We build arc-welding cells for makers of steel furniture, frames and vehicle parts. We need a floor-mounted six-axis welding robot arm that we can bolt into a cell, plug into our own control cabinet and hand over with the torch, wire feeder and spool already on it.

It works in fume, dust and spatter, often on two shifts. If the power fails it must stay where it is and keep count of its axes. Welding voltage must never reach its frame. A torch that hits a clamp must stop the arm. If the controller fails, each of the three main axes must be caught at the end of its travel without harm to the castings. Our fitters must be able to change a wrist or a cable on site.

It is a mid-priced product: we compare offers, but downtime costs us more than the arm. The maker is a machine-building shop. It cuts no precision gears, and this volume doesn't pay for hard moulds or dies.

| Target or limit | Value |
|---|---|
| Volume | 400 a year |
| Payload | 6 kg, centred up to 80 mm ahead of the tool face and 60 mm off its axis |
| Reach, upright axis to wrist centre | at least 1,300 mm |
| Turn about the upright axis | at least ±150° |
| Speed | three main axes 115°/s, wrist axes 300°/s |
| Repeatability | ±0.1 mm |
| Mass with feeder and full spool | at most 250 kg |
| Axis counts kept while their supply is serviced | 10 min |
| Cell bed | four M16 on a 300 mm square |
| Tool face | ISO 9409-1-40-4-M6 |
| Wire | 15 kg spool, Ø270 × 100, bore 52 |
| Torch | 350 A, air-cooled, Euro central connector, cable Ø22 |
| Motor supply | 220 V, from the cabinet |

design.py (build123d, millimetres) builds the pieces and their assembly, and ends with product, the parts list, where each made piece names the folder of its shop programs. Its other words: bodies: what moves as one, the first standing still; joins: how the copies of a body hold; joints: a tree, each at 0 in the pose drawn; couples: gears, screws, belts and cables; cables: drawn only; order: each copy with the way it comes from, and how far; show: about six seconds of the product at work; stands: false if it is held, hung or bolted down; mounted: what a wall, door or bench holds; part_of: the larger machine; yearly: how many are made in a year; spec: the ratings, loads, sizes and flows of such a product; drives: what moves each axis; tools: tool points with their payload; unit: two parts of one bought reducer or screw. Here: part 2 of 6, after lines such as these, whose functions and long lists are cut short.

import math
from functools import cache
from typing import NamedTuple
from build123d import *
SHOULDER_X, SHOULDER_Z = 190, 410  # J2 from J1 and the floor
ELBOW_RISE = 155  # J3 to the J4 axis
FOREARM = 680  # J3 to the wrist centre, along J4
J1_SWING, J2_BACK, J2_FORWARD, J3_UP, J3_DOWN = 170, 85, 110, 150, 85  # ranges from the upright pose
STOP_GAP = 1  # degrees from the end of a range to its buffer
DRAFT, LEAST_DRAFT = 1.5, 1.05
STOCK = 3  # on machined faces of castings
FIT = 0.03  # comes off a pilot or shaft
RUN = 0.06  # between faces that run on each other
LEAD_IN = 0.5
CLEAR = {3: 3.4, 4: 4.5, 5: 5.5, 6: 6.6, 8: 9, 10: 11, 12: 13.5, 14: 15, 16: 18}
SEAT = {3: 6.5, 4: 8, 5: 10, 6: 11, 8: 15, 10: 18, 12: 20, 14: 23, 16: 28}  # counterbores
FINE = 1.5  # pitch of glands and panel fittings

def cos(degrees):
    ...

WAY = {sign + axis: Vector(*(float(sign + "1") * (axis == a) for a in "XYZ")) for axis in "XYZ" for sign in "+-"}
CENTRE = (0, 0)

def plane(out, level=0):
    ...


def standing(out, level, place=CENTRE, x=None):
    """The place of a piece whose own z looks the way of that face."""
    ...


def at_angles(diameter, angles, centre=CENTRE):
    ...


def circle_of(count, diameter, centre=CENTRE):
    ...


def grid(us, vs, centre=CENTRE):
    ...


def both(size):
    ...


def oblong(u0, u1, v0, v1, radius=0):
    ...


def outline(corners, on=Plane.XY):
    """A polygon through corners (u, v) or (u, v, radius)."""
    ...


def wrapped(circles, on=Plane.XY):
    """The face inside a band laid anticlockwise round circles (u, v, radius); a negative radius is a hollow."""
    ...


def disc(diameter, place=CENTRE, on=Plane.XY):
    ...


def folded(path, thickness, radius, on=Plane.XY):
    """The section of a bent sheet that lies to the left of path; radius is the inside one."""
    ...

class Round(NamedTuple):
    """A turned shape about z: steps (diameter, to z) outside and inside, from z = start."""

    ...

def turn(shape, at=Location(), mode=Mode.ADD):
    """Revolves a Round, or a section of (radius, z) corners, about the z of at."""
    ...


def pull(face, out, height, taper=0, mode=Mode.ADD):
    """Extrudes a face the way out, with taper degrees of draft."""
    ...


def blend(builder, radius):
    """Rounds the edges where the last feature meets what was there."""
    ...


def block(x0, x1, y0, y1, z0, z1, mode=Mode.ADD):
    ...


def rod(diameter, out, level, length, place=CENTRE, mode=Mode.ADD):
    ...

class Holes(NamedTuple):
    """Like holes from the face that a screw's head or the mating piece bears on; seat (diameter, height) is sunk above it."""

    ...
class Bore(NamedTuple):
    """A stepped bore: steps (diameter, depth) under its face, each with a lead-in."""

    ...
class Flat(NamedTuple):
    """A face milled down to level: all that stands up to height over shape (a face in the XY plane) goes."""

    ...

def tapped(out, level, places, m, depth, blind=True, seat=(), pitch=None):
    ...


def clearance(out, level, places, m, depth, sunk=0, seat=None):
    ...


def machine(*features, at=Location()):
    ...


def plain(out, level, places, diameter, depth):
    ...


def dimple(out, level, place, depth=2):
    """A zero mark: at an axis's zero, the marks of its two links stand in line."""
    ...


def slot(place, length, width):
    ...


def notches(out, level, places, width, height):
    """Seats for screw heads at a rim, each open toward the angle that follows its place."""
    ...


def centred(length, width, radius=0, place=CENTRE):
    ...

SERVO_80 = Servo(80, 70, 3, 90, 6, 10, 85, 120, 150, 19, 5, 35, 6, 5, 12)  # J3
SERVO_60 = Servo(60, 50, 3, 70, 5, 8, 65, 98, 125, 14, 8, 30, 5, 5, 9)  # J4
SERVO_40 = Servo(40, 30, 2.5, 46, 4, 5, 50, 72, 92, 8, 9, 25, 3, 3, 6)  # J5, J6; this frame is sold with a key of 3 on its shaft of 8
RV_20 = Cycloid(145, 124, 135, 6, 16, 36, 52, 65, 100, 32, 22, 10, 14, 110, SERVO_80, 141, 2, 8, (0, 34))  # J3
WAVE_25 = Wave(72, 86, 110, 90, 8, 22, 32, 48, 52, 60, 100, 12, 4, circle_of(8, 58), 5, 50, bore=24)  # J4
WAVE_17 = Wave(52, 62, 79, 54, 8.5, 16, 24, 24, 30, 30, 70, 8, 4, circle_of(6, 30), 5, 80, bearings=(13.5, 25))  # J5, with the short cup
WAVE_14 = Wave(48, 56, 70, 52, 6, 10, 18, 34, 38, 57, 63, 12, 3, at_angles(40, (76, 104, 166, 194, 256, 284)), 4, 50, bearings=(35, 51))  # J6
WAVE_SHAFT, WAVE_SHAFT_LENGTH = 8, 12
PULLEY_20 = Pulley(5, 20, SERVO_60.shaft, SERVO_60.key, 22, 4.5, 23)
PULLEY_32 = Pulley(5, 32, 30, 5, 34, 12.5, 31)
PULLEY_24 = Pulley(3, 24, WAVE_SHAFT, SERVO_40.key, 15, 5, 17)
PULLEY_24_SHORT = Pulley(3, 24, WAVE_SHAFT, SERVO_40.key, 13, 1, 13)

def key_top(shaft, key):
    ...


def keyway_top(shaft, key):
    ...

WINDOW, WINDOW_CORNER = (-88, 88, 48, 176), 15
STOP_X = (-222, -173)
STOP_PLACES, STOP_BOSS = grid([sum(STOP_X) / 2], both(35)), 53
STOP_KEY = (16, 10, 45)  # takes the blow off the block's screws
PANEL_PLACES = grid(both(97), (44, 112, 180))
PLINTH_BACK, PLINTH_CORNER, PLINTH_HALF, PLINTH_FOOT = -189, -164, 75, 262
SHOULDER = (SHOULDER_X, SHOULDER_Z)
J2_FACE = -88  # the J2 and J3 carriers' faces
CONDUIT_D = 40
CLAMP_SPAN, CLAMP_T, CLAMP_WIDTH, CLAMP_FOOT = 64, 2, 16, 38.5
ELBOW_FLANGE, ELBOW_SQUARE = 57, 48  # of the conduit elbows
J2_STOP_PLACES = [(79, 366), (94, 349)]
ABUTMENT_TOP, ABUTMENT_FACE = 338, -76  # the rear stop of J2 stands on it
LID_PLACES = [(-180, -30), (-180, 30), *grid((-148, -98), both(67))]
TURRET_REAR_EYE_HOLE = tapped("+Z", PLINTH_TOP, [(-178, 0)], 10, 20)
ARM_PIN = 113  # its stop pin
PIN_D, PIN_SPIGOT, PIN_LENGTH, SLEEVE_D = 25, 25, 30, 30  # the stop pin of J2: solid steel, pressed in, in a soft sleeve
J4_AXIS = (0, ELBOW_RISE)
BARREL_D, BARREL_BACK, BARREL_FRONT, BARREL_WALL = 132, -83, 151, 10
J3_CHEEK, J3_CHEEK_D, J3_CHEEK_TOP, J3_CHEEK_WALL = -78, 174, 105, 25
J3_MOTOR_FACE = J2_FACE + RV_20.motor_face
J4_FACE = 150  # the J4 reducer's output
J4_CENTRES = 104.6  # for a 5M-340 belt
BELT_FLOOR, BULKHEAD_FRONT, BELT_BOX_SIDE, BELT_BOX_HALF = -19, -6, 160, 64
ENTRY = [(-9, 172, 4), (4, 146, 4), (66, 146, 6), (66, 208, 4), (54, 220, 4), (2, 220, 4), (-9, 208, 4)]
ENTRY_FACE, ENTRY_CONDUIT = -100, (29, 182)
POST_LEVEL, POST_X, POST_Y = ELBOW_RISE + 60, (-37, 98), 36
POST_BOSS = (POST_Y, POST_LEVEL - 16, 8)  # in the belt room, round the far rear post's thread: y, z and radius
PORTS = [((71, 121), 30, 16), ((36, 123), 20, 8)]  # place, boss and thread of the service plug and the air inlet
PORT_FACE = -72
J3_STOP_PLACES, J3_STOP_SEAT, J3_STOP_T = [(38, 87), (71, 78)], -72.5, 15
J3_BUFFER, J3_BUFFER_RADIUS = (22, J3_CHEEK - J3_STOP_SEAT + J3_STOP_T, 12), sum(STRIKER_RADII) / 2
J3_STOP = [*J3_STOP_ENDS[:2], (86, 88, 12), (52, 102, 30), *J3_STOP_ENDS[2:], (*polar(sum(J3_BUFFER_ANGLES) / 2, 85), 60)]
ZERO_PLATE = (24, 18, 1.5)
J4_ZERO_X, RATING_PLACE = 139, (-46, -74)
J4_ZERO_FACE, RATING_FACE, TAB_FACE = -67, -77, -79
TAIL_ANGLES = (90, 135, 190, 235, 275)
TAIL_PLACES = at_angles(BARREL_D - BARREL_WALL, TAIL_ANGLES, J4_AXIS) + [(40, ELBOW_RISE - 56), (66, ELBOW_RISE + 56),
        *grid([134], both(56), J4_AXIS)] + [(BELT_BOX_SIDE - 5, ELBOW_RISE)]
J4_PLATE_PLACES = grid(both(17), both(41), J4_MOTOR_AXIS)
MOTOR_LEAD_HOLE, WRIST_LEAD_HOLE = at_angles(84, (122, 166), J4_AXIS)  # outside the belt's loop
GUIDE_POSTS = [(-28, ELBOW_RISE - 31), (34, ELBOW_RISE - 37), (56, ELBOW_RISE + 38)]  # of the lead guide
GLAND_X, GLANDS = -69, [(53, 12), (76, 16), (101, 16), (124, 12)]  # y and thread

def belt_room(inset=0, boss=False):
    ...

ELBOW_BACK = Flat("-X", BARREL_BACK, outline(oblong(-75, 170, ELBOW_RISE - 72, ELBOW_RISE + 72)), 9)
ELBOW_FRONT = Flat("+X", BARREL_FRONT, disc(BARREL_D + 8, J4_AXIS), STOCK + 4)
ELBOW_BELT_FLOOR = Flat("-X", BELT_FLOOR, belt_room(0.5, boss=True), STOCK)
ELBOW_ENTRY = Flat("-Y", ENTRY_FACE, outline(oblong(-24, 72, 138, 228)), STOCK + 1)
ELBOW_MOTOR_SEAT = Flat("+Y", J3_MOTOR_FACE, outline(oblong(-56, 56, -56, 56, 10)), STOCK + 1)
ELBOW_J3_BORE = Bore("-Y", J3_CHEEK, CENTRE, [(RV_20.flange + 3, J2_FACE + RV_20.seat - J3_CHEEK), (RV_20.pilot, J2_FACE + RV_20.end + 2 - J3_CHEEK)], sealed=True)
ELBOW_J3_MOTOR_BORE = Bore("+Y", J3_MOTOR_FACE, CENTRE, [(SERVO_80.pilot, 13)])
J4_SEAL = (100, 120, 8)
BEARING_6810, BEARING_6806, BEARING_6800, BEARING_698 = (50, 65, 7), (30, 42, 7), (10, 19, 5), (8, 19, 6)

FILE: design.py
# The J4 shaft runs in two bearings, whose seats are bored in one clamping with the reducer's pilot. The front one locates it; the one behind floats.
J4_INPUT, J4_BACK = J4_FACE - WAVE_25.shoulder, J4_FACE - WAVE_25.end  # where the drive shaft meets the reducer, and the back of its case
J4_SHOULDER, J4_SHOULDER_D, J4_WEB = J4_INPUT - BEARING_6810[2], 60, (78, 86)  # of the front bearing; the back of its boss and of its web
ELBOW_J4_BORE = Bore("+X", BARREL_FRONT, J4_AXIS, [(J4_SEAL[1], J4_SEAL[2]), (WAVE_25.flange + 2, BARREL_FRONT - J4_FACE + WAVE_25.rear), (WAVE_25.back, BARREL_FRONT - J4_BACK + 2),
                                                   (BEARING_6810[1], BARREL_FRONT - J4_SHOULDER), (J4_SHOULDER_D, BARREL_FRONT - J4_WEB[0] + 1)])
ELBOW_BEARING_BORE = Bore("-X", BELT_FLOOR, J4_AXIS, [(BEARING_6806[1], BULKHEAD_FRONT - BELT_FLOOR + 1)])
ELBOW_J3_HOLES = tapped("-Y", J2_FACE + RV_20.seat, RV_20.fixings.places, RV_20.m, 17)
ELBOW_J3_MOTOR_HOLES = tapped("+Y", J3_MOTOR_FACE, SERVO_80.fixings.places, SERVO_80.m, 12)
ELBOW_J4_HOLES = tapped("+X", J4_FACE - WAVE_25.rear, circle_of(WAVE_25.count, WAVE_25.circle, J4_AXIS), WAVE_25.m, 12)
ELBOW_TAIL_HOLES = tapped("-X", BARREL_BACK, TAIL_PLACES, 4, 10)
ELBOW_PLATE_HOLES = tapped("-X", BELT_FLOOR, J4_PLATE_PLACES, 5, 16, False)
ELBOW_LEAD_HOLES = [plain("-X", BELT_FLOOR, [place], diameter, BULKHEAD_FRONT - BELT_FLOOR + 1) for place, diameter in ((MOTOR_LEAD_HOLE, 23), (WRIST_LEAD_HOLE, 20))]
ELBOW_GUIDE_HOLES = tapped("-X", BELT_FLOOR, GUIDE_POSTS, 4, 8)
ELBOW_CONDUIT_HOLES = tapped("-Y", ENTRY_FACE, grid(both(ELBOW_SQUARE / 2), both(ELBOW_SQUARE / 2), ENTRY_CONDUIT), 4, 9)
ELBOW_POST_HOLES = tapped("+Z", POST_LEVEL, grid(POST_X, both(POST_Y)), 6, 16, seat=(16, 7))
ELBOW_STOP_POCKET = Flat("-Y", J3_STOP_SEAT, Face(outline(J3_STOP).outer_wire().offset_2d(FIT)), J3_STOP_SEAT - J3_CHEEK)
ELBOW_STOP_HOLES = tapped("-Y", J3_STOP_SEAT, J3_STOP_PLACES, 10, J3_CHEEK + J3_CHEEK_WALL - J3_STOP_SEAT, False)
ELBOW_TAB_FACE = Flat("-Y", RATING_FACE, outline(oblong(-92, 22, -114, -20, 10)), STOCK)  # the arm's lugs pass over it
ELBOW_PLUG_HOLE = tapped("-Y", PORT_FACE + 1, [PORTS[0][0]], PORTS[0][2], 13, True, (31, 2), FINE)
ELBOW_AIR_HOLE = tapped("-Y", PORT_FACE + 1, [PORTS[1][0]], PORTS[1][2], 12, True, (18, 2))
ELBOW_PORT_WAYS = [plain("-Y", PORT_FACE + 1, [place], diameter, 40) for (place, _, _), diameter in zip(PORTS, (10, 5))]
GLAND_LEVEL = ELBOW_RISE - 59
ELBOW_GLAND_HOLES = [tapped("-Z", GLAND_LEVEL, [(GLAND_X, y) for y, size in GLANDS if size == m], m, 11, False, (m + 7, 7), FINE) for m in (12, 16)]
ELBOW_SENSOR_HOLE = tapped("+Y", BELT_BOX_SIDE, [(-70, ELBOW_RISE + 22)], 12, 10, False, pitch=FINE)  # socket of the collision sensor
ELBOW_MARK = dimple("-X", -J3_CHEEK_D / 2 + 1, (J3_CHEEK + 9, 0), 3)  # J3
ELBOW_SOCKET_HOLE = tapped("+X", 62, [(-82, 181)], 16, 21, False, (27, 6), FINE)
ELBOW_GREASE = tapped("-Z", -J3_CHEEK_D / 2 + 1, [(24, -12)], 8, 44, False)


@cache
def elbow_skin():
    back, front, r = BARREL_BACK - STOCK, BARREL_FRONT + STOCK, BARREL_D / 2
    cheek = [(0, 0, J3_CHEEK_D / 2), (2, 92, 108), (105, J3_CHEEK_TOP - 5, 7), (-68, J3_CHEEK_TOP - 5, 7)]
    with BuildPart() as skin:
        turn([(0, back - 4), (r, back + 1), (r, front - 1), (0, front + 4)], standing("+X", 0, J4_AXIS))
        with BuildPart() as plate:
            pull(wrapped(cheek, plane("-Y")), "-Y", -J3_CHEEK, DRAFT)
            fillet(plate.faces().sort_by(Axis.Y)[0].edges(), 5)
            pull(wrapped(cheek, plane("+Y")), "+Y", J3_MOTOR_FACE - 4, DRAFT)
            fillet(plate.faces().sort_by(Axis.Y)[-1].edges(), 3)
        blend(skin, 8)
        pull(outline(oblong(-46, 46, -46, 46, 12), plane("+Y", 10)), "+Y", J3_MOTOR_FACE + STOCK - 10, 5)
        blend(skin, 3)
        with BuildPart() as box:  # belt box
            pull(outline(oblong(back - 4, BULKHEAD_FRONT + 3, ELBOW_RISE - BELT_BOX_HALF, ELBOW_RISE + BELT_BOX_HALF), plane("+Y")), "+Y", BELT_BOX_SIDE, LEAST_DRAFT)
            fillet(box.faces().sort_by(Axis.Y)[-1].edges().filter_by(Axis.X), 22)
        pull(outline(ENTRY, plane("-Y")), "-Y", STOCK - ENTRY_FACE, LEAST_DRAFT)
        blend(skin, 5)
        for x in POST_X:
            with BuildPart():
                for out in ("-Y", "+Y"):
                    pull(outline(oblong(x - 12, x + 12, ELBOW_RISE + 20, POST_LEVEL + 3, 4), plane(out)), out, POST_Y + 11, DRAFT)
            blend(skin, 4)
        for place, diameter, _ in PORTS:
            pull(disc(diameter + 2, place, plane("-Y", -35)), "-Y", -35 - PORT_FACE, DRAFT)
        pull(plane("-Y", -35) * centred(20, 14, place=(PORTS[0][0][0], J3_CHEEK_TOP)), "-Y", -37 - PORT_FACE, DRAFT)  # web under the plug's boss
        pull(outline(oblong(J4_ZERO_X - 11, J4_ZERO_X + 11, ELBOW_RISE - 10, ELBOW_RISE + 18, 2), plane("-Y", -58)), "-Y", -58 - J4_ZERO_FACE, 5)
        blend(skin, 2)
        tab = [(-75, -32), (-79, -74, 12), (-16, -103, 5), (9, -103, 3), (10, -76), (-16, -75), (-42, -64), (-61, -46)]  # carries the rating plate
        pull(outline(tab, plane("-Y")), "-Y", -TAB_FACE, LEAST_DRAFT)
    return skin.part


@cache
def elbow_cores():
    """The barrel with the belt room, the entry box and the hollow of the cheek, and the J3 grease room."""
    inside, pilot = BARREL_D / 2 - BARREL_WALL, WAVE_25.back / 2 - STOCK
    seat, mouth, eye = J4_FACE - WAVE_25.rear + STOCK, WAVE_25.flange / 2 - 2, J4_SHOULDER_D / 2 - STOCK
    with BuildPart() as barrel:
        turn([(0, BELT_FLOOR - 5), (18, BELT_FLOOR - 5), (18, BULKHEAD_FRONT), (inside, BULKHEAD_FRONT), (inside, J4_WEB[1], 4), (41, J4_WEB[1], 3), (39, J4_WEB[0], 2),
              (eye, J4_WEB[0]), (eye, J4_BACK), (pilot, J4_BACK), (pilot, seat), (mouth, seat),
              (mouth, BARREL_FRONT + 35), (0, BARREL_FRONT + 36)], standing("+X", 0, J4_AXIS))
        pull(plane("-X", BELT_FLOOR - 2) * belt_room(), "-X", BELT_FLOOR - BARREL_BACK + 35)
        y, z, radius = POST_BOSS
        pull(wrapped([(y, z, radius), (y, POST_LEVEL, radius + 1)], plane("-X", BELT_FLOOR)), "-X", BELT_FLOOR - POST_X[0] + radius + 1, mode=Mode.SUBTRACT)
        pull(outline(oblong(J4_CENTRES - 34, J4_CENTRES + 34, ELBOW_RISE - 33, ELBOW_RISE + 33, 5), plane("+X", BELT_FLOOR - 5)), "+X", 24)
        pull(outline(oblong(ENTRY_CONDUIT[0] - 18, ENTRY_CONDUIT[0] + 18, ENTRY_CONDUIT[1] - 22, ENTRY_CONDUIT[1] + 18, 8), plane("-Y", -20)), "-Y", 105)
        with BuildPart():  # the cheek's hollow ends behind the stop block, and opens into the barrel
            side, end = J3_MOTOR_FACE - 13, J3_CHEEK + J3_CHEEK_WALL
            pull(outline([(20, 112), (30, 76, 5), (66, 52, 5), (78, 34, 3), (96, 96, 6), (90, 112)], plane("-Y", side)), "-Y", side - end)
            block(0, 100, end, -20, J3_CHEEK_TOP - 8, ELBOW_RISE, Mode.SUBTRACT)
    flange, bore, motor = RV_20.flange / 2 - 1.5, RV_20.pilot / 2 - STOCK, SERVO_80.pilot / 2 - STOCK
    with BuildPart() as grease:
        turn([(0, J3_CHEEK - 25), (flange - 1.5, J3_CHEEK - 25), (flange, ELBOW_J3_HOLES.level - STOCK), (bore, ELBOW_J3_HOLES.level - STOCK), (bore, -37), (56, -37),
              (54, J3_MOTOR_FACE - 22, 8),
              (motor + 6, J3_MOTOR_FACE - 19), (motor + 5, J3_MOTOR_FACE - 12), (motor, J3_MOTOR_FACE - 12), (motor - 1.5, J3_MOTOR_FACE + 28), (0, J3_MOTOR_FACE + 28)],
              standing("+Y", 0))
    return [barrel.part, grease.part]


def make_elbow_housing():
    with BuildPart() as elbow:
        add(elbow_skin())
        add(elbow_cores(), mode=Mode.SUBTRACT)
        machine(ELBOW_BACK, ELBOW_FRONT, ELBOW_BELT_FLOOR, ELBOW_ENTRY, ELBOW_MOTOR_SEAT, ELBOW_TAB_FACE, ELBOW_STOP_POCKET)
        machine(ELBOW_J3_BORE, ELBOW_J3_MOTOR_BORE, ELBOW_J4_BORE, ELBOW_BEARING_BORE, ELBOW_STOP_HOLES)
        machine(ELBOW_J3_HOLES, ELBOW_J3_MOTOR_HOLES, ELBOW_J4_HOLES, ELBOW_TAIL_HOLES, ELBOW_PLATE_HOLES, *ELBOW_LEAD_HOLES, ELBOW_GUIDE_HOLES, ELBOW_CONDUIT_HOLES)
        machine(ELBOW_POST_HOLES, ELBOW_PLUG_HOLE, ELBOW_AIR_HOLE, *ELBOW_PORT_WAYS, *ELBOW_GLAND_HOLES, ELBOW_SOCKET_HOLE, ELBOW_SENSOR_HOLE, ELBOW_GREASE, ELBOW_MARK)
    return elbow.part


TAIL_T, TAIL_WALL = 14, 3.5
TAIL_JOINT = Flat("+X", 0, outline(oblong(-75, 170, ELBOW_RISE - 72, ELBOW_RISE + 72)), STOCK)
TAIL_HOLES = clearance("-X", -7, TAIL_PLACES, 4, 7)
TAIL_SEATS = notches("-X", TAIL_HOLES.level, [(*place, a) for place, a in zip(TAIL_PLACES, (*TAIL_ANGLES, -90, 90, -90, 90, 0))], SEAT[4], TAIL_T + TAIL_HOLES.level)


@cache
def tail_cover_skin():
    """Its joint face is x = 0."""
    corner, half = BELT_BOX_SIDE - 22, BELT_BOX_HALF - 2.5
    rim = [(*J4_AXIS, BARREL_D / 2), (50, ELBOW_RISE - half - 151.5, -150), (corner, ELBOW_RISE - half + 22, 22), (corner, ELBOW_RISE + half - 22, 22),
           (50, ELBOW_RISE + half + 151.5, -150)]
    with BuildPart() as skin:
        pull(wrapped(rim, plane("-X", 2)), "-X", TAIL_T + 2, 2)
        fillet(skin.faces().sort_by(Axis.X)[0].edges(), 5)
    return skin.part


@cache
def tail_cover_cores():
    with BuildPart() as core:
        pull(plane("-X", 2) * belt_room(), "-X", TAIL_T - TAIL_WALL + 2, 5)
        fillet(core.faces().sort_by(Axis.X)[0].edges(), 3)
        pull(plane("+X", 2) * belt_room(), "+X", 18, 5)
    return [core.part]


def make_tail_cover():
    with BuildPart() as cover:
        add(tail_cover_skin())
        add(tail_cover_cores(), mode=Mode.SUBTRACT)
        machine(TAIL_JOINT, *TAIL_SEATS, TAIL_HOLES)
    return cover.part

# ================================================================ forearm tube: along z from its root
HUB_FRONT, FORK_NECK = 168, -240  # the tube's two ends, from J3 and from the wrist centre
TUBE = FOREARM + FORK_NECK - HUB_FRONT
TUBE_FLANGE_D, TUBE_FLANGE_T, TUBE_ROOT_D, TUBE_WAIST_D, NECK_D = 128, 9, 97, 89, 104
HUB_SPIGOT, NECK_SPIGOT, SPIGOT = 80, 72, 4
NECK_FLANGE_T, NECK_FLAT, NECK_FLAT_LENGTH = 8, 40.5, 38
ROOT_CIRCLE, NECK_CIRCLE, NECK_ANGLES = 110, 93, [a + b for a in (0, 90, 180, 270) for b in both(13)]
TUBE_ROOT_HOLES = clearance("+Z", TUBE_FLANGE_T, circle_of(12, ROOT_CIRCLE), 5, TUBE_FLANGE_T)
TUBE_NECK_HOLES = clearance("-Z", TUBE - NECK_FLANGE_T, at_angles(NECK_CIRCLE, NECK_ANGLES), 5, NECK_FLANGE_T)
TUBE_DOWEL, TUBE_DOWEL_IN = (5, 14), 5  # one clocks each end
TUBE_DOWEL_HOLES = [Holes(out, level, at_angles(circle, [angle]), TUBE_DOWEL[0] + FIT, TUBE_DOWEL_IN + 1, blind=True)
                    for out, level, circle, angle in (("-Z", 0, ROOT_CIRCLE, 0), ("+Z", TUBE, NECK_CIRCLE, 45))]
TUBE_FLATS = [Flat(out, sum(WAY[out]) * NECK_FLAT, outline(oblong(-48, 48, TUBE - NECK_FLANGE_T - NECK_FLAT_LENGTH, TUBE - NECK_FLANGE_T, 8)), 12)
              for out in ("+X", "+Y", "-X", "-Y")]
TUBE_ROOT_TURNED = [(TUBE_ROOT_D / 2 + 1.5, TUBE_FLANGE_T), (TUBE_FLANGE_D / 2 - 3, TUBE_FLANGE_T), (TUBE_FLANGE_D / 2, TUBE_FLANGE_T - 4), (TUBE_FLANGE_D / 2, LEAD_IN),
                    (TUBE_FLANGE_D / 2 - LEAD_IN, 0)]
TUBE_ROOT_BORE = Bore("-Z", 0, CENTRE, [(HUB_SPIGOT, SPIGOT + 1)])
TUBE_NECK_TURNED = [((NECK_SPIGOT - FIT) / 2 - LEAD_IN, TUBE + SPIGOT), ((NECK_SPIGOT - FIT) / 2, TUBE + SPIGOT - LEAD_IN), ((NECK_SPIGOT - FIT) / 2, TUBE), (NECK_D / 2 + 2, TUBE)]


@cache
def tube_skin():
    flange, neck = TUBE_FLANGE_D / 2 + 2, NECK_D / 2
    with BuildPart() as skin:
        turn([(0, -6.5), (flange, -1.5), (flange, TUBE_FLANGE_T + 1.5), (TUBE_ROOT_D / 2, TUBE_FLANGE_T + 3, 2), (TUBE_WAIST_D / 2, 180, 500), (neck, TUBE - 22, 150),
              (neck, TUBE + 1.5),
              (NECK_SPIGOT / 2 + 2, TUBE + 3, 2), (NECK_SPIGOT / 2 + 2, TUBE + SPIGOT + 2), (0, TUBE + SPIGOT + 5)])
    return skin.part


@cache
def tube_cores():
    with BuildPart() as core:
        turn([(0, -41), (37, -40), (37, 16), (41, 26, 20), (38, 180, 100), (31, 215, 60), (31, TUBE + 40), (0, TUBE + 41)])
    return [core.part]


def make_forearm_tube():
    with BuildPart() as tube:
        add(tube_skin())
        add(tube_cores(), mode=Mode.SUBTRACT)
        turn([*TUBE_ROOT_TURNED, (0, 0), (0, -6), (70, -6), (70, TUBE_FLANGE_T + 5), (TUBE_ROOT_TURNED[0][0], TUBE_FLANGE_T + 5)], mode=Mode.SUBTRACT)
        turn([(0, TUBE + SPIGOT), *TUBE_NECK_TURNED, (NECK_D / 2 + 2, TUBE + 10), (0, TUBE + 10)], mode=Mode.SUBTRACT)
        machine(TUBE_ROOT_BORE, *TUBE_FLATS, TUBE_ROOT_HOLES, TUBE_NECK_HOLES, *TUBE_DOWEL_HOLES)
    return tube.part


# ================================================================ wrist fork and its covers: the wrist centre at the origin
COVER_BACK, COVER_FRONT, COVER_HALF, COVER_CORNER, COVER_RIM = -214, 55, 49, 44, 10.5
FORK_SIDE, FORK_FLOOR, FORK_GAP, CROTCH = 58, 46, 39, -104
COVER_T, COVER_WALL = 23, 3.5
COVER_PLACES = grid((-124, -35), both(44)) + grid((-199, 40), both(30))
J5_CENTRES, J6_CENTRES = 132, 177  # for 3M-336 and 3M-426 belts
WRIST_PLATE_PLACES = grid((5, 18), both(32.5))  # from the motor's axis


def cover_plan(inset=0):
    return outline(oblong(COVER_BACK + inset, COVER_FRONT - inset, inset - COVER_HALF, COVER_HALF - inset, COVER_CORNER - inset))


SIDES = (("-Y", -1, J5_CENTRES), ("+Y", 1, J6_CENTRES))
FORK_JOINTS = [Flat(out, sign * FORK_SIDE, cover_plan(-4), 6) for out, sign, _ in SIDES]
FORK_POCKETS = [Flat(out, sign * FORK_FLOOR, cover_plan(COVER_RIM), FORK_SIDE - FORK_FLOOR) for out, sign, _ in SIDES]
FORK_BORES = [Bore(out, sign * FORK_SIDE, CENTRE, [(WAVE_17.flange + 2, FORK_SIDE - FORK_FLOOR), (WAVE_17.nose, FORK_SIDE - FORK_GAP + 1)]) for out, sign, _ in SIDES]
FORK_UNIT_HOLES = [tapped(out, sign * FORK_FLOOR, WAVE_17.fixings.places, WAVE_17.m, FORK_FLOOR - FORK_GAP, False) for out, sign, _ in SIDES]
FORK_PLATE_HOLES = [tapped(out, sign * FORK_FLOOR, [(u - centres, v) for u, v in WRIST_PLATE_PLACES], 4, 9, False) for out, sign, centres in SIDES]
FORK_COVER_HOLES = [tapped(out, sign * FORK_SIDE, COVER_PLACES, 4, 10) for out, sign, _ in SIDES]
FORK_NECK_FACE = Flat("-X", FORK_NECK, disc(NECK_D + 8), STOCK + 3)
FORK_NECK_BORE = Bore("-X", FORK_NECK, CENTRE, [(NECK_SPIGOT, SPIGOT + 4)])  # the tube's spigot squeezes the lead clamp on its floor
FORK_NECK_HOLES = tapped("-X", FORK_NECK, at_angles(NECK_CIRCLE, [a + 45 for a in NECK_ANGLES]), 5, 10)
FORK_DOWEL_HOLE = Holes("-X", FORK_NECK, at_angles(NECK_CIRCLE, [90]), TUBE_DOWEL[0], TUBE_DOWEL[1] - TUBE_DOWEL_IN, blind=True)
FORK_MARK = dimple("+Z", COVER_HALF, (0, FORK_GAP + 5))  # J5
FORK_CLIP_HOLE = tapped("+Z", NECK_D / 2, [(FORK_NECK + 22, 0)], 5, 9)  # for a clip of the torch cable


@cache
def fork_skin():
    wide, neck = FORK_SIDE + STOCK, NECK_D / 2
    with BuildPart() as skin:
        pull(plane("+Y", -wide - 1) * cover_plan(), "+Y", 2 * wide + 2)
        pull(outline([(wide + 0.7, 0), (wide - 0.7, 60), (0.7 - wide, 60), (-wide - 0.7, 0), (0.7 - wide, -60), (wide - 0.7, -60)], plane("+X", -250)), "+X", 320,
             mode=Mode.INTERSECT)
        turn([(0, FORK_NECK - STOCK - 1), (neck, FORK_NECK - 2), (neck, FORK_NECK + 26, 60), (COVER_HALF - 4, -140), (0, -140)], standing("+X", 0))
        shoulders = [(FORK_NECK + 12, 46, 46, 40), (-205, 53, 47.5, 22), (-165, 56, 48, 8)]  # x, half width, half height, corner
        loft([outline(oblong(-w, w, -h, h, r), plane("+X", x)) for x, w, h, r in shoulders])
        gap = [outline(oblong(CROTCH - grow, 90, -FORK_GAP - grow, FORK_GAP + grow, 14), plane("+Z", z)) for z, grow in ((-55, 1.1), (0, 0), (55, 1.1))]
        loft(gap, ruled=True, mode=Mode.SUBTRACT)
    return skin.part


@cache
def fork_cores():
    """The motor room with its windows, the neck's bore and the two belt pockets."""
    with BuildPart() as core:
        pull(outline(oblong(-200, CROTCH - 6, -40, 40, 8), plane("+Y", -FORK_FLOOR + 8)), "+Y", 2 * FORK_FLOOR - 16)
        pull(outline(oblong(-199, CROTCH - 6, -27, 27, 6), plane("+Y", -FORK_FLOOR - 3)), "+Y", 2 * FORK_FLOOR + 6)
        rod(NECK_SPIGOT - 4, "-X", -195, -195 - FORK_NECK + 35)
        for out, sign, _ in SIDES:
            pull(plane(out, sign * (FORK_FLOOR + 2)) * cover_plan(COVER_RIM + 2), out, 35)
            rod(WAVE_17.nose - 2 * STOCK, out, sign * (FORK_GAP - 1), 12)
    return [core.part]


def make_wrist_fork():
    with BuildPart() as fork:
        add(fork_skin())
        add(fork_cores(), mode=Mode.SUBTRACT)
        machine(*FORK_JOINTS, *FORK_POCKETS, *FORK_BORES, FORK_NECK_FACE, FORK_NECK_BORE)
        machine(*FORK_UNIT_HOLES, *FORK_PLATE_HOLES, *FORK_COVER_HOLES, FORK_NECK_HOLES, FORK_DOWEL_HOLE, FORK_CLIP_HOLE, FORK_MARK)
    return fork.part


COVER_JOINT = Flat("-Z", 0, cover_plan(-4), STOCK)
COVER_HOLES = clearance("+Z", 6, COVER_PLACES, 4, 6)
COVER_SEATS = notches("+Z", COVER_HOLES.level, [(*place, a) for place, a in zip(COVER_PLACES, (-90, 90, -90, 90, -139, 139, -41, 41))], SEAT[4], COVER_T - COVER_HOLES.level)
COVER_RELIEF = Flat("-Z", COVER_T - COVER_WALL + 1.5, disc(12), 2.5)  # over the J5 pulley's screw


@cache
def fork_cover_skin():
    """Its joint face is z = 0."""
    with BuildPart() as skin:
        loft([plane("+Z", z) * cover_plan(inset) for z, inset in ((-2, 0), (8, 0.3), (COVER_T, 7.5))], ruled=True)
        fillet(skin.faces().sort_by(Axis.Z)[-1].edges(), 5)
    return skin.part


@cache
def fork_cover_cores():
    with BuildPart() as core:
        pull(plane("+Z", -2) * cover_plan(COVER_RIM), "+Z", COVER_T - COVER_WALL + 2, 5)
        fillet(core.faces().sort_by(Axis.Z)[-1].edges(), 3)
        pull(plane("-Z", -2) * cover_plan(COVER_RIM), "-Z", 18, 5)
    return [core.part]


def make_fork_cover():
    with BuildPart() as cover:
        add(fork_cover_skin())
        add(fork_cover_cores(), mode=Mode.SUBTRACT)
        machine(COVER_JOINT, COVER_RELIEF, *COVER_SEATS, COVER_HOLES)
    return cover.part


# ================================================================ wrist body: J5 along y, the flange toward -z
WRIST_D, WRIST_TOP, WRIST_SIDE = 92, 67, 37
J5_FACE = FORK_FLOOR - WAVE_17.front  # the J5 reducer's output, on the near side
J6_FACE = 82
WRIST_FOOT = J6_FACE - WAVE_14.rear
TRUNNION_PILOT, TRUNNION_PLACES = 40, circle_of(6, 50)

WRIST_SIDES = [Flat(out, sign * WRIST_SIDE, outline(oblong(-50, 50, -72, 66)), STOCK + 1) for out, sign, _ in SIDES]
WRIST_SOLE = Flat("-Z", -WRIST_FOOT, disc(WRIST_D), STOCK + 2)
WRIST_J5_BORE = Bore("-Y", -WRIST_SIDE, CENTRE, [(WAVE_17.output, WRIST_SIDE - J5_FACE)])
WRIST_TRUNNION_BORE = Bore("+Y", WRIST_SIDE, CENTRE, [(TRUNNION_PILOT, WRIST_SIDE + J5_FACE - 8)])
WRIST_J6_BORE = Bore("-Z", -WRIST_FOOT, CENTRE, [(WAVE_14.back, WAVE_14.end - WAVE_14.rear + 1)])
WRIST_J5_HOLES = clearance("+Y", 8 - J5_FACE, WAVE_17.output_places, WAVE_17.output_m, 8)
WRIST_TRUNNION_HOLES = tapped("+Y", WRIST_SIDE, TRUNNION_PLACES, 3, 9)
WRIST_J6_HOLES = tapped("-Z", -WRIST_FOOT, WAVE_14.fixings.places, WAVE_14.m, 9)
WRIST_GREASE = [tapped(out, sign * WRIST_D / 2, [(0, z)], 8, 28, False) for out, sign, z in (("+X", 1, 14), ("-X", -1, -14))]  # inlet and outlet
WRIST_MARKS = [dimple("+X", WRIST_D / 2 - 4, (WRIST_SIDE - 5, 0), 3), dimple("+Y", WRIST_SIDE, (0, 6 - WRIST_FOOT), 1.5)]  # J5 and J6


@cache
def wrist_skin():
    r, foot = WRIST_D / 2, -WRIST_FOOT - 2
    with BuildPart() as skin:
        turn([(0, foot - 3), (WRIST_SIDE, foot), (r, foot + 14, 12), (r, WRIST_TOP, r - 1), (0, WRIST_TOP)])
        block(-r, r, -WRIST_SIDE - 2, WRIST_SIDE + 2, foot - 4, WRIST_TOP + 1, Mode.INTERSECT)
        with BuildPart():
            for out in ("-Y", "+Y"):
                pull(disc(WRIST_D - 6, on=plane(out)), out, WRIST_SIDE + 2, 4)
        blend(skin, 4)
    return skin.part


@cache
def wrist_cores():
    """The grease room of the mitre gears."""
    with BuildPart() as core:
        turn([(0, -WRIST_FOOT - 31), (23, -WRIST_FOOT - 30), (23, -41, 3), (19, -38), (19, 30), (30, 38, 5), (24, 56, 12), (0, 59)])
        rod(TRUNNION_PILOT - 4, "+Y", 0, WRIST_SIDE + 25)
    return [core.part]


def make_wrist_body():
    with BuildPart() as wrist:
        add(wrist_skin())
        add(wrist_cores(), mode=Mode.SUBTRACT)
        machine(*WRIST_SIDES, WRIST_SOLE, WRIST_J5_BORE, WRIST_TRUNNION_BORE, WRIST_J6_BORE)
        machine(WRIST_J5_HOLES, WRIST_TRUNNION_HOLES, WRIST_J6_HOLES, *WRIST_GREASE, *WRIST_MARKS)
    return wrist.part


# ================================================================ connector panel, seen from outside
PANEL, PANEL_CORNER, PANEL_T, GASKET_T = (214, 158), 6, 5, 3
SPACER = (5.3, 8, 2)  # the gasket is squeezed by a third, down to six of these
PANEL_Z = (WINDOW[2] + WINDOW[3]) / 2
PANEL_FIXINGS = [(u, v - PANEL_Z) for u, v in PANEL_PLACES]
SOCKET_PLACES, SOCKET_CUTOUT, SOCKET_SQUARE = grid((-55, 20), [0]), (35, 86), (32, 103)  # size 16B bulkhead housings, 57 over their levers
BOARD, BOARD_T, BOARD_PLACE = (40, 80), 1.6, (64, 10)
STANDOFF_D, STANDOFF_LENGTH, EARTH_STUD = 4.2, 12, (5, 14)
BOARD_FIXINGS, BOARD_PACK_PLUG, BOARD_OUTPUT_PLUG = grid(both(15), both(35)), (0, 25), (0, -25)
PANEL_SOCKET_HOLES = tapped("+Z", PANEL_T, [p for c in SOCKET_PLACES for p in grid(both(SOCKET_SQUARE[0] / 2), both(SOCKET_SQUARE[1] / 2), c)], 4, PANEL_T, False)
PANEL_BOARD_HOLES = plain("+Z", PANEL_T, [(BOARD_PLACE[0] + u, BOARD_PLACE[1] + v) for u, v in BOARD_FIXINGS], STANDOFF_D, PANEL_T)
PANEL_BATTERY_HOLE = tapped("+Z", PANEL_T, [(68, -46)], 20, PANEL_T, False, pitch=FINE)
PANEL_EARTH_HOLE = plain("-Z", 0, [(-18, 50)], EARTH_STUD[0], PANEL_T)
PANEL_AIR_HOLE = tapped("+Z", PANEL_T, [(64, 57)], 8, PANEL_T, False)
PANEL_GREASE_HOLE = tapped("-Z", 0, [(-18, -50)], 12, PANEL_T, False, pitch=FINE)


def make_connector_panel():
    with BuildPart() as panel:
        pull(centred(*PANEL, PANEL_CORNER), "+Z", PANEL_T)
        for place in SOCKET_PLACES:
            pull(centred(*SOCKET_CUTOUT, 2, place), "+Z", PANEL_T, mode=Mode.SUBTRACT)
        machine(clearance("+Z", PANEL_T, PANEL_FIXINGS, 5, PANEL_T), PANEL_SOCKET_HOLES, PANEL_BOARD_HOLES, PANEL_BATTERY_HOLE, PANEL_EARTH_HOLE, PANEL_GREASE_HOLE,
                PANEL_AIR_HOLE)
    return panel.part


def make_panel_gasket():
    with BuildPart() as gasket:
        pull(centred(*PANEL, PANEL_CORNER), "+Z", GASKET_T)
        pull(centred(WINDOW[1] - WINDOW[0], WINDOW[3] - WINDOW[2], WINDOW_CORNER), "+Z", GASKET_T, mode=Mode.SUBTRACT)
        machine(plain("+Z", GASKET_T, PANEL_FIXINGS, SPACER[1], GASKET_T))
    return gasket.part


def make_battery_board():
    with BuildPart() as board:
        pull(centred(*BOARD), "+Z", BOARD_T)
        machine(plain("+Z", BOARD_T, BOARD_FIXINGS, 3.2, BOARD_T))
    return board.part


# ================================================================ stops, lid and clamps of the turret
# The pads take a slow run onto the J1 stop. At full speed the mild-steel post bends at 21 to 29 kN, half of what harms the turret's lug, and the block is renewed.
STOP_BLOCK, STOP_FOOT_T, STOP_POST, STOP_HEIGHT, STOP_ROOT = (STOP_X[1] - STOP_X[0], 100), 15, 12, 46, 6
STOP_SIDE = [(STOP_BLOCK[1] / 2, 0, 0), (STOP_BLOCK[1] / 2, STOP_FOOT_T, 0), (STOP_POST / 2, STOP_FOOT_T, STOP_ROOT), (STOP_POST / 2, STOP_HEIGHT, 0)]
STOP_SECTION = STOP_SIDE + [(-u, v, r) for u, v, r in STOP_SIDE[::-1]]
STOP_PAD, STOP_PAD_X = (32, 20, 10), 5  # all buffers are polyurethane of 95 Shore A
STOP_BLOCK_HOLES = clearance("+Z", 12, [(0, v) for _, v in STOP_PLACES], 12, 12, sunk=STOP_FOOT_T - 12)
STOP_KEYWAY = Flat("-Z", STOP_KEY[1] / 2 + 0.3, centred(STOP_BLOCK[0] + 20, STOP_KEY[0] + FIT), STOP_KEY[1] / 2 + 0.3)


def make_j1_stop_block():
    with BuildPart() as stop:
        pull(outline(STOP_SECTION, plane("+X", -STOP_BLOCK[0] / 2)), "+X", STOP_BLOCK[0])
        machine(STOP_BLOCK_HOLES, STOP_KEYWAY)
    return stop.part


def buffer(length, width, thickness):
    with BuildPart() as pad:
        pull(centred(length, width), "+Z", thickness)
    return pad.part


def make_stop_pad():
    return buffer(*STOP_PAD)


# J2's rear stop: the pin sinks up to 13 into the buffer at 25 kN, and the block hands that on to the turret's abutment.
J2_BUFFER, J2_BUFFER_Y = (26, 26, 25), -66
J2_STOP_AT, J2_STOP_T = (66, ABUTMENT_TOP), 33
J2_STOP_HEIGHT = round(SHOULDER_Z + ARM_PIN * cos(J2_BACK + STOP_GAP) - SLEEVE_D / 2) - J2_BUFFER[2] - ABUTMENT_TOP
J2_STOP = [(0, 0, 1), (44, 0, 1), (44, 16, 6), (J2_BUFFER[0] + 2, J2_STOP_HEIGHT, 2), (0, J2_STOP_HEIGHT, 1)]
J2_STOP_HOLES = clearance("+Z", 21, [(u - J2_STOP_AT[0], v - J2_STOP_AT[1]) for u, v in J2_STOP_PLACES], 8, 21, sunk=J2_STOP_T - 21)
# J2's front stop: the turret's horn carries the same buffer, on a seat milled square to the pin's path.
J2_FRONT_ANGLE, J2_FRONT_SEAT = 90 - J2_FORWARD - STOP_GAP, -SLEEVE_D / 2 - J2_BUFFER[2]  # the ray from J2 to the pin as it lands, and the seat's level under that ray
TURRET_HORN_SEAT = Flat("-Y", J2_BUFFER_Y + J2_BUFFER[1] / 2 + 2,
                        Pos(SHOULDER) * Rot(0, 0, J2_FRONT_ANGLE) * outline(oblong(ARM_PIN - 25, ARM_PIN + 25, J2_FRONT_SEAT, J2_FRONT_SEAT + 12)), 32)


def make_j2_stop_block():
    with BuildPart() as stop:
        pull(outline(J2_STOP), "+Z", J2_STOP_T)
        machine(J2_STOP_HOLES)
    return stop.part


def make_j2_buffer():
    return buffer(*J2_BUFFER)


J3_STOP_GRIP = 5
J3_STOP_HOLES = clearance("+Z", J3_STOP_GRIP, J3_STOP_PLACES, 10, J3_STOP_GRIP, sunk=J3_STOP_T - J3_STOP_GRIP)


def make_j3_stop_block():
    """J3's axis is the origin."""
    with BuildPart() as stop:
        pull(outline(J3_STOP), "+Z", J3_STOP_T)
        machine(J3_STOP_HOLES)
    return stop.part


def make_j3_buffer():
    return buffer(*J3_BUFFER)


PIN_COLLAR, PIN_PRESS = 2, 0.05
STOP_PIN = Round([(PIN_D + PIN_PRESS, 0), (SLEEVE_D - 1, PIN_COLLAR), (PIN_D - RUN, PIN_LENGTH)], start=-PIN_SPIGOT)
STOP_PIN_HOLE = tapped("+Z", PIN_LENGTH, [CENTRE], 10, 12)  # draws it out after a crash
STOP_SLEEVE = Round([(SLEEVE_D, PIN_LENGTH - 1)], [(PIN_D, PIN_LENGTH - 1)], PIN_COLLAR, 0)


def make_stop_pin():
    with BuildPart() as pin:
        turn(STOP_PIN)
        machine(STOP_PIN_HOLE)
    return pin.part


def make_stop_sleeve():
    with BuildPart() as sleeve:
        turn(STOP_SLEEVE)
    return sleeve.part


LID_T, LID_FRONT = 3, -70
JUNCTION_OUTLETS, OUTLET_D = grid([-94], (-33, -11, 11, 33)), 14
LID_EARTH_HOLE = plain("-Z", 0, [(-157, -14)], EARTH_STUD[0], LID_T)


def make_turret_lid():
    side = [(PLINTH_BACK + 1, 45, 6), (PLINTH_CORNER, PLINTH_HALF, 6), (LID_FRONT, PLINTH_HALF, 3)]
    with BuildPart() as lid:
        pull(outline(side + [(u, -v, r) for u, v, r in side[::-1]]), "+Z", LID_T)
        machine(clearance("+Z", LID_T, LID_PLACES, 4, LID_T), clearance("+Z", LID_T, TURRET_REAR_EYE_HOLE.places, TURRET_REAR_EYE_HOLE.d, LID_T))
        machine(plain("+Z", LID_T, JUNCTION_OUTLETS, OUTLET_D + 0.5, LID_T), LID_EARTH_HOLE)
    return lid.part


def make_conduit_clamp():
    r, t = CONDUIT_D / 2, CLAMP_T
    under = [(CLAMP_FOOT, 0, 0), (r, 0, 2 * t), (r, 2 * r, r)]
    over = [(CLAMP_FOOT, t, 0), (r + t, t, t), (r + t, 2 * r + t, r + t)]
    section = under + [(-u, v, k) for u, v, k in under[::-1] + over] + over[::-1]
    with BuildPart() as clamp:
        pull(outline(section, plane("+X", -CLAMP_WIDTH / 2)), "+X", CLAMP_WIDTH)
        machine(clearance("+Z", t, grid([0], both(CLAMP_SPAN / 2)), 6, t))
    return clamp.part


ZERO_MARK = (0.2, 16, 0.3)  # width, length and depth of the engraved tick


def make_zero_plate():
    with BuildPart() as plate:
        pull(centred(*ZERO_PLATE[:2], 2), "+Z", ZERO_PLATE[2])
        pull(plane("+Z", ZERO_PLATE[2]) * centred(*ZERO_MARK[:2]), "-Z", ZERO_MARK[2], mode=Mode.SUBTRACT)
    return plate.part


def make_rating_plate():
    with BuildPart() as plate:
        pull(centred(*ZERO_PLATE[:2], 2), "+Z", ZERO_PLATE[2])
    return plate.part


# ================================================================ J4 drive
J4_PLATE, J4_PLATE_T, BELT_TAKE_UP = (76, 98), 5, 4
J4_PLATE_MOTOR_HOLES = tapped("-Z", 0, SERVO_60.fixings.places, SERVO_60.m, J4_PLATE_T, False)


def make_j4_motor_plate():
    with BuildPart() as plate:
        pull(centred(*J4_PLATE, 10), "+Z", J4_PLATE_T)
        for u, v in J4_PLATE_PLACES:
            pull(slot((u - J4_CENTRES, v - ELBOW_RISE), CLEAR[5] + BELT_TAKE_UP, CLEAR[5]), "+Z", J4_PLATE_T, mode=Mode.SUBTRACT)
        machine(plain("+Z", J4_PLATE_T, [CENTRE], SERVO_60.pilot + 0.3, J4_PLATE_T), J4_PLATE_MOTOR_HOLES)
    return plate.part


J4_SHAFT_SEAT = J4_INPUT - BELT_FLOOR - BEARING_6806[2]
J4_SHAFT_THREAD = J4_INPUT - BELT_FLOOR + PULLEY_32.length
SHAFT_NUT_T = 9
J4_SHAFT_END, J4_SHAFT_PILOT, J4_SHAFT_FLANGE = J4_SHAFT_THREAD + SHAFT_NUT_T + 1, 28, (54, BEARING_6810[2] + 2)
J4_SHAFT = Round([(J4_SHAFT_PILOT - FIT, 0), (BEARING_6810[0], BEARING_6810[2]), J4_SHAFT_FLANGE, (34, J4_SHAFT_SEAT), (PULLEY_32.bore - 0.01, J4_SHAFT_END)], [(22, J4_SHAFT_END)], -3)
J4_SHAFT_HOLES = clearance("+Z", J4_SHAFT_FLANGE[1], circle_of(4, 42), 4, J4_SHAFT_FLANGE[1])
J4_KEY = (PULLEY_32.key, 4, 20)  # DIN 6885, low form
J4_KEY_Z = J4_SHAFT_THREAD - 16
J4_KEYSEAT = Flat("+X", key_top(PULLEY_32.bore, J4_KEY[0]) - J4_KEY[1], Rot(0, 0, 90) * slot((J4_KEY_Z, 0), J4_KEY[2], J4_KEY[0]), J4_KEY[1])


def make_j4_drive_shaft():
    with BuildPart() as shaft:
        turn(J4_SHAFT)
        machine(J4_SHAFT_HOLES, J4_KEYSEAT)
    return shaft.part


J4_END_PLAY = 0.2  # of the front bearing's outer ring: the reducer seats on its flange, never on the ring
J4_RING_LENGTH = J4_BACK - J4_INPUT - J4_END_PLAY
J4_DISTANCE_RING = Round([(BEARING_6810[1] - RUN, J4_RING_LENGTH)], [(J4_SHOULDER_D - 1, J4_RING_LENGTH)], chamfer=0)


def make_j4_distance_ring():
    """Between the reducer's back and the front bearing: it keeps the outer ring on the housing's shoulder."""
    with BuildPart() as ring:
        turn(J4_DISTANCE_RING)
    return ring.part


HUB_BACK, GUARD_D, GUARD_WALL, GUARD_BACK = BARREL_FRONT - J4_SEAL[2], 20, 1, J4_INPUT - J4_SHAFT_END - 3
HUB_LENGTH = HUB_FRONT - HUB_BACK
J4_HUB = Round([(J4_SEAL[0], J4_SEAL[2] + 1), (BARREL_D, HUB_LENGTH), (HUB_SPIGOT - RUN, HUB_LENGTH + SPIGOT)],
               [(WAVE_25.output, J4_FACE - HUB_BACK), (GUARD_D + RUN, HUB_LENGTH + SPIGOT)])
HUB_GRIP = 10
HUB_HOLES = clearance("+Z", J4_FACE - HUB_BACK + HUB_GRIP, WAVE_25.output_places, WAVE_25.output_m, HUB_GRIP, sunk=HUB_FRONT + SPIGOT - J4_FACE - HUB_GRIP)
HUB_TUBE_HOLES = tapped("+Z", HUB_LENGTH, TUBE_ROOT_HOLES.places, 5, HUB_LENGTH - J4_SEAL[2] - 1, False)
HUB_DOWEL_HOLE = plain("+Z", HUB_LENGTH, TUBE_DOWEL_HOLES[0].places, TUBE_DOWEL[0], HUB_TUBE_HOLES.depth)
HUB_MARK, HUB_MARK_TURN = dimple("+X", BARREL_D / 2, (0, J4_SEAL[2] + 6), 1), Rot(0, 0, 131.5)  # meets the tick of the J4 zero plate
GUARD_LENGTH = HUB_FRONT + SPIGOT - GUARD_BACK
HUB_BRACKET_HOLES = tapped("+Z", HUB_LENGTH + SPIGOT, grid(both(7), [19]), 4, 8)


def make_j4_hub():
    with BuildPart() as hub:
        turn(J4_HUB)
        machine(HUB_HOLES, HUB_TUBE_HOLES, HUB_DOWEL_HOLE, HUB_BRACKET_HOLES)
        machine(HUB_MARK, at=HUB_MARK_TURN)
    return hub.part


def make_guard_tube():
    with BuildPart() as tube:
        turn(Round([(GUARD_D, GUARD_LENGTH)], [(GUARD_D - 2 * GUARD_WALL, GUARD_LENGTH)], chamfer=0))
    return tube.part


LEAD_D, WRIST_POWER_D, POWER_D = 5, 6, 8  # leads of the encoders, of the J5 and J6 motors, and of the J3 and J4 motors
# Inline plugs with their sockets, across and long. Power and encoder plugs are of two sizes that don't mate, and neighbouring axes have different key codes.
WRIST_POWER_PLUG, WRIST_SIGNAL_PLUG, ELBOW_POWER_PLUG, ELBOW_SIGNAL_PLUG = (12, 44), (10, 44), (14, 36), (11, 36)
WRIST_PLUG_SIZES = {"J6 encoder plug": WRIST_SIGNAL_PLUG, "J5 power plug": WRIST_POWER_PLUG, "J6 power plug": WRIST_POWER_PLUG, "J5 encoder plug": WRIST_SIGNAL_PLUG}
ELBOW_PLUG_SIZES = {"J4 encoder plug": ELBOW_SIGNAL_PLUG, "J3 power plug": ELBOW_POWER_PLUG, "J4 power plug": ELBOW_POWER_PLUG, "J3 encoder plug": ELBOW_SIGNAL_PLUG}
WRIST_PLUG_RADIUS, WRIST_PLUG_ANGLES = 23, (156, 112, 68, 24)
LEAD_CLAMP, WRIST_PLUG_PLACES = (NECK_SPIGOT + 0.2, 5), at_angles(2 * WRIST_PLUG_RADIUS, WRIST_PLUG_ANGLES)
LEAD_CLAMP_HOLES = [plain("+Z", LEAD_CLAMP[1], [place], size[0] - 0.3, LEAD_CLAMP[1]) for place, size in zip(WRIST_PLUG_PLACES, WRIST_PLUG_SIZES.values())]  # the rubber grips each plug
CLINCH_D = 5.4  # shank of an M4 clinch nut
BUNDLE_D, BUNDLE_EAR = 14, 14  # the wrist's four leads, and their clip
LEAD_BRACKET, LEAD_BRACKET_T, LEAD_BRACKET_LEG = (40, 25, 64), 1.5, 9  # across, foot's end and length; the leg stands this far off the axis
LEAD_BRACKET_CLIP_HOLE = plain("-Y", LEAD_BRACKET_LEG, [(-BUNDLE_EAR, LEAD_BRACKET[2] - 8)], CLINCH_D, LEAD_BRACKET_T)


def make_lead_bracket():
    """Stands on the hub, inside the forearm tube. Its clip grips the jackets, so that J4's twist ends there and not in the plugs."""
    width, foot, length = LEAD_BRACKET
    with BuildPart() as bracket:
        pull(folded([(LEAD_BRACKET_LEG, length), (LEAD_BRACKET_LEG, 0), (foot, 0)], LEAD_BRACKET_T, LEAD_BRACKET_T, plane("+X", -width / 2)), "+X", width)
        machine(clearance("+Z", LEAD_BRACKET_T, HUB_BRACKET_HOLES.places, 4, LEAD_BRACKET_T), LEAD_BRACKET_CLIP_HOLE)
    return bracket.part


def make_lead_clamp():
    """Holds the sockets of the wrist motors' flying leads in the fork's neck, where the harness is plugged in."""
    with BuildPart() as clamp:
        rod(LEAD_CLAMP[0], "+Z", 0, LEAD_CLAMP[1])
        machine(*LEAD_CLAMP_HOLES)
    return clamp.part

GUIDE_SPACER, LEAD_GUIDE_T, ELBOW_PLUG_Z, PEG_D = (CLEAR[4], 8, 45), 4, ELBOW_RISE - 7, 5
LEAD_GUIDE_FACE = BELT_FLOOR - GUIDE_SPACER[2] - LEAD_GUIDE_T
LEAD_GUIDE = [(*J4_AXIS, 50), (36, ELBOW_RISE - 36, 10), (126, ELBOW_RISE - 20, 10), (126, ELBOW_RISE + 36, 10)]
LEAD_GUIDE_NOTCHES = [*notches("+Z", 0, [(MOTOR_LEAD_HOLE[0] + 4, MOTOR_LEAD_HOLE[1], 122)], 28, LEAD_GUIDE_T), *notches("+Z", 0, [(*WRIST_LEAD_HOLE, 166)], 18, LEAD_GUIDE_T)]
LEAD_GUIDE_EYE = plain("+Z", LEAD_GUIDE_T, [J4_AXIS], GUARD_D - 2 * GUARD_WALL - 1, LEAD_GUIDE_T)  # keeps the twisting leads off the guard tube's edge
LEAD_GUIDE_PEGS = plain("+Z", LEAD_GUIDE_T, [(y, ELBOW_PLUG_Z) for y, _ in GLANDS], PEG_D, LEAD_GUIDE_T)


def make_lead_guide():
    """A wall between the J4 belt drive and the leads, with the plugs of J3 and J4 on its back."""
    with BuildPart() as guide:
        pull(wrapped(LEAD_GUIDE), "+Z", LEAD_GUIDE_T)
        machine(*LEAD_GUIDE_NOTCHES, LEAD_GUIDE_EYE, LEAD_GUIDE_PEGS, clearance("+Z", LEAD_GUIDE_T, GUIDE_POSTS, 4, LEAD_GUIDE_T))
    return guide.part


def pulley(size):
    width, centre = size.groove
    with BuildPart() as wheel:
        turn(size.shape)
        with BuildSketch(plane("+Z", size.teeth_from)), PolarLocations(centre + width / 2, size.teeth, 180 / size.teeth):
            SlotCenterToCenter(width, width)
        extrude(amount=size.length - size.teeth_from, mode=Mode.SUBTRACT)
        block(0, keyway_top(size.bore, size.key), -size.key / 2, size.key / 2, 0, size.length, Mode.SUBTRACT)
    return wheel.part


def make_j4_motor_pulley():
    return pulley(PULLEY_20)


def make_j4_shaft_pulley():
    return pulley(PULLEY_32)


def make_wrist_pulley():
    return pulley(PULLEY_24)


def make_j5_pulley():
    return pulley(PULLEY_24_SHORT)


WASHER_T = 2


def end_washer(size, m):
    """Clamps a pulley on its shaft and is its outer flange."""
    with BuildPart() as washer:
        turn(Round([(size.flange, WASHER_T)], [(CLEAR[m], WASHER_T)], chamfer=0))
    return washer.part


def make_j4_pulley_washer():
    return end_washer(PULLEY_20, SERVO_60.end_m)


def make_wrist_pulley_washer():
    return end_washer(PULLEY_24, SERVO_40.end_m)


# ================================================================ J5 and J6 drives
WRIST_PLATE, WRIST_PLATE_T = [(-22, 19, 3), (0, 37, 3), (27, 37, 3)], 4
WRIST_PLATE_MOTOR_HOLES = tapped("-Z", 0, SERVO_40.fixings.places, SERVO_40.m, WRIST_PLATE_T, False)


def make_wrist_motor_plate():
    with BuildPart() as plate:
        pull(outline(WRIST_PLATE + [(u, -v, r) for u, v, r in WRIST_PLATE[::-1]]), "+Z", WRIST_PLATE_T)
        for place in WRIST_PLATE_PLACES:
            pull(slot(place, CLEAR[4] + 3, CLEAR[4]), "+Z", WRIST_PLATE_T, mode=Mode.SUBTRACT)
        machine(plain("+Z", WRIST_PLATE_T, [CENTRE], SERVO_40.pilot + 0.3, WRIST_PLATE_T), WRIST_PLATE_MOTOR_HOLES)
    return plate.part


MITRE_TEETH, MITRE_MODULE, MITRE_FACE, MITRE_BACK, MITRE_HUB = 24, 1, 5, 25, 18
MITRE_TOE, MITRE_SHAFT_END, MITRE_SHIM = 9, 10, (WAVE_SHAFT, 11, 0.2)  # the shim behind each gear is picked to set the mesh
MITRE_KEY, MITRE_KEY_Z = (2, 2, 10), 17
CROSS_SEAL, CROSS_SEAL_Z = (10, 16, 4), 8
PULLEY_Y = FORK_FLOOR + SERVO_40.shoulder  # the wrist pulleys' hubs start here
CROSS_SHIM = (WAVE_SHAFT, 11, 1)  # between the cross shaft's outer bearing and its pulley
TRUNNION_LENGTH, TRUNNION_FLANGE = PULLEY_Y - CROSS_SHIM[2] - MITRE_BACK, WRIST_SIDE - MITRE_BACK
TRUNNION = Round([(TRUNNION_PILOT - FIT, TRUNNION_FLANGE), (60, TRUNNION_FLANGE + 6), (34, TRUNNION_LENGTH - BEARING_6806[2]), (BEARING_6806[0], TRUNNION_LENGTH)],
                 [(BEARING_698[1], BEARING_698[2]), (CROSS_SEAL[1], TRUNNION_LENGTH - BEARING_698[2] - RUN), (BEARING_698[1], TRUNNION_LENGTH)], chamfer=0.3)
TRUNNION_GRIP = 2.5
TRUNNION_HOLES = clearance("+Z", TRUNNION_FLANGE + TRUNNION_GRIP, TRUNNION_PLACES, 3, TRUNNION_GRIP, sunk=6 - TRUNNION_GRIP)


def make_trunnion():
    with BuildPart() as trunnion:
        turn(TRUNNION)
        machine(TRUNNION_HOLES)
    return trunnion.part
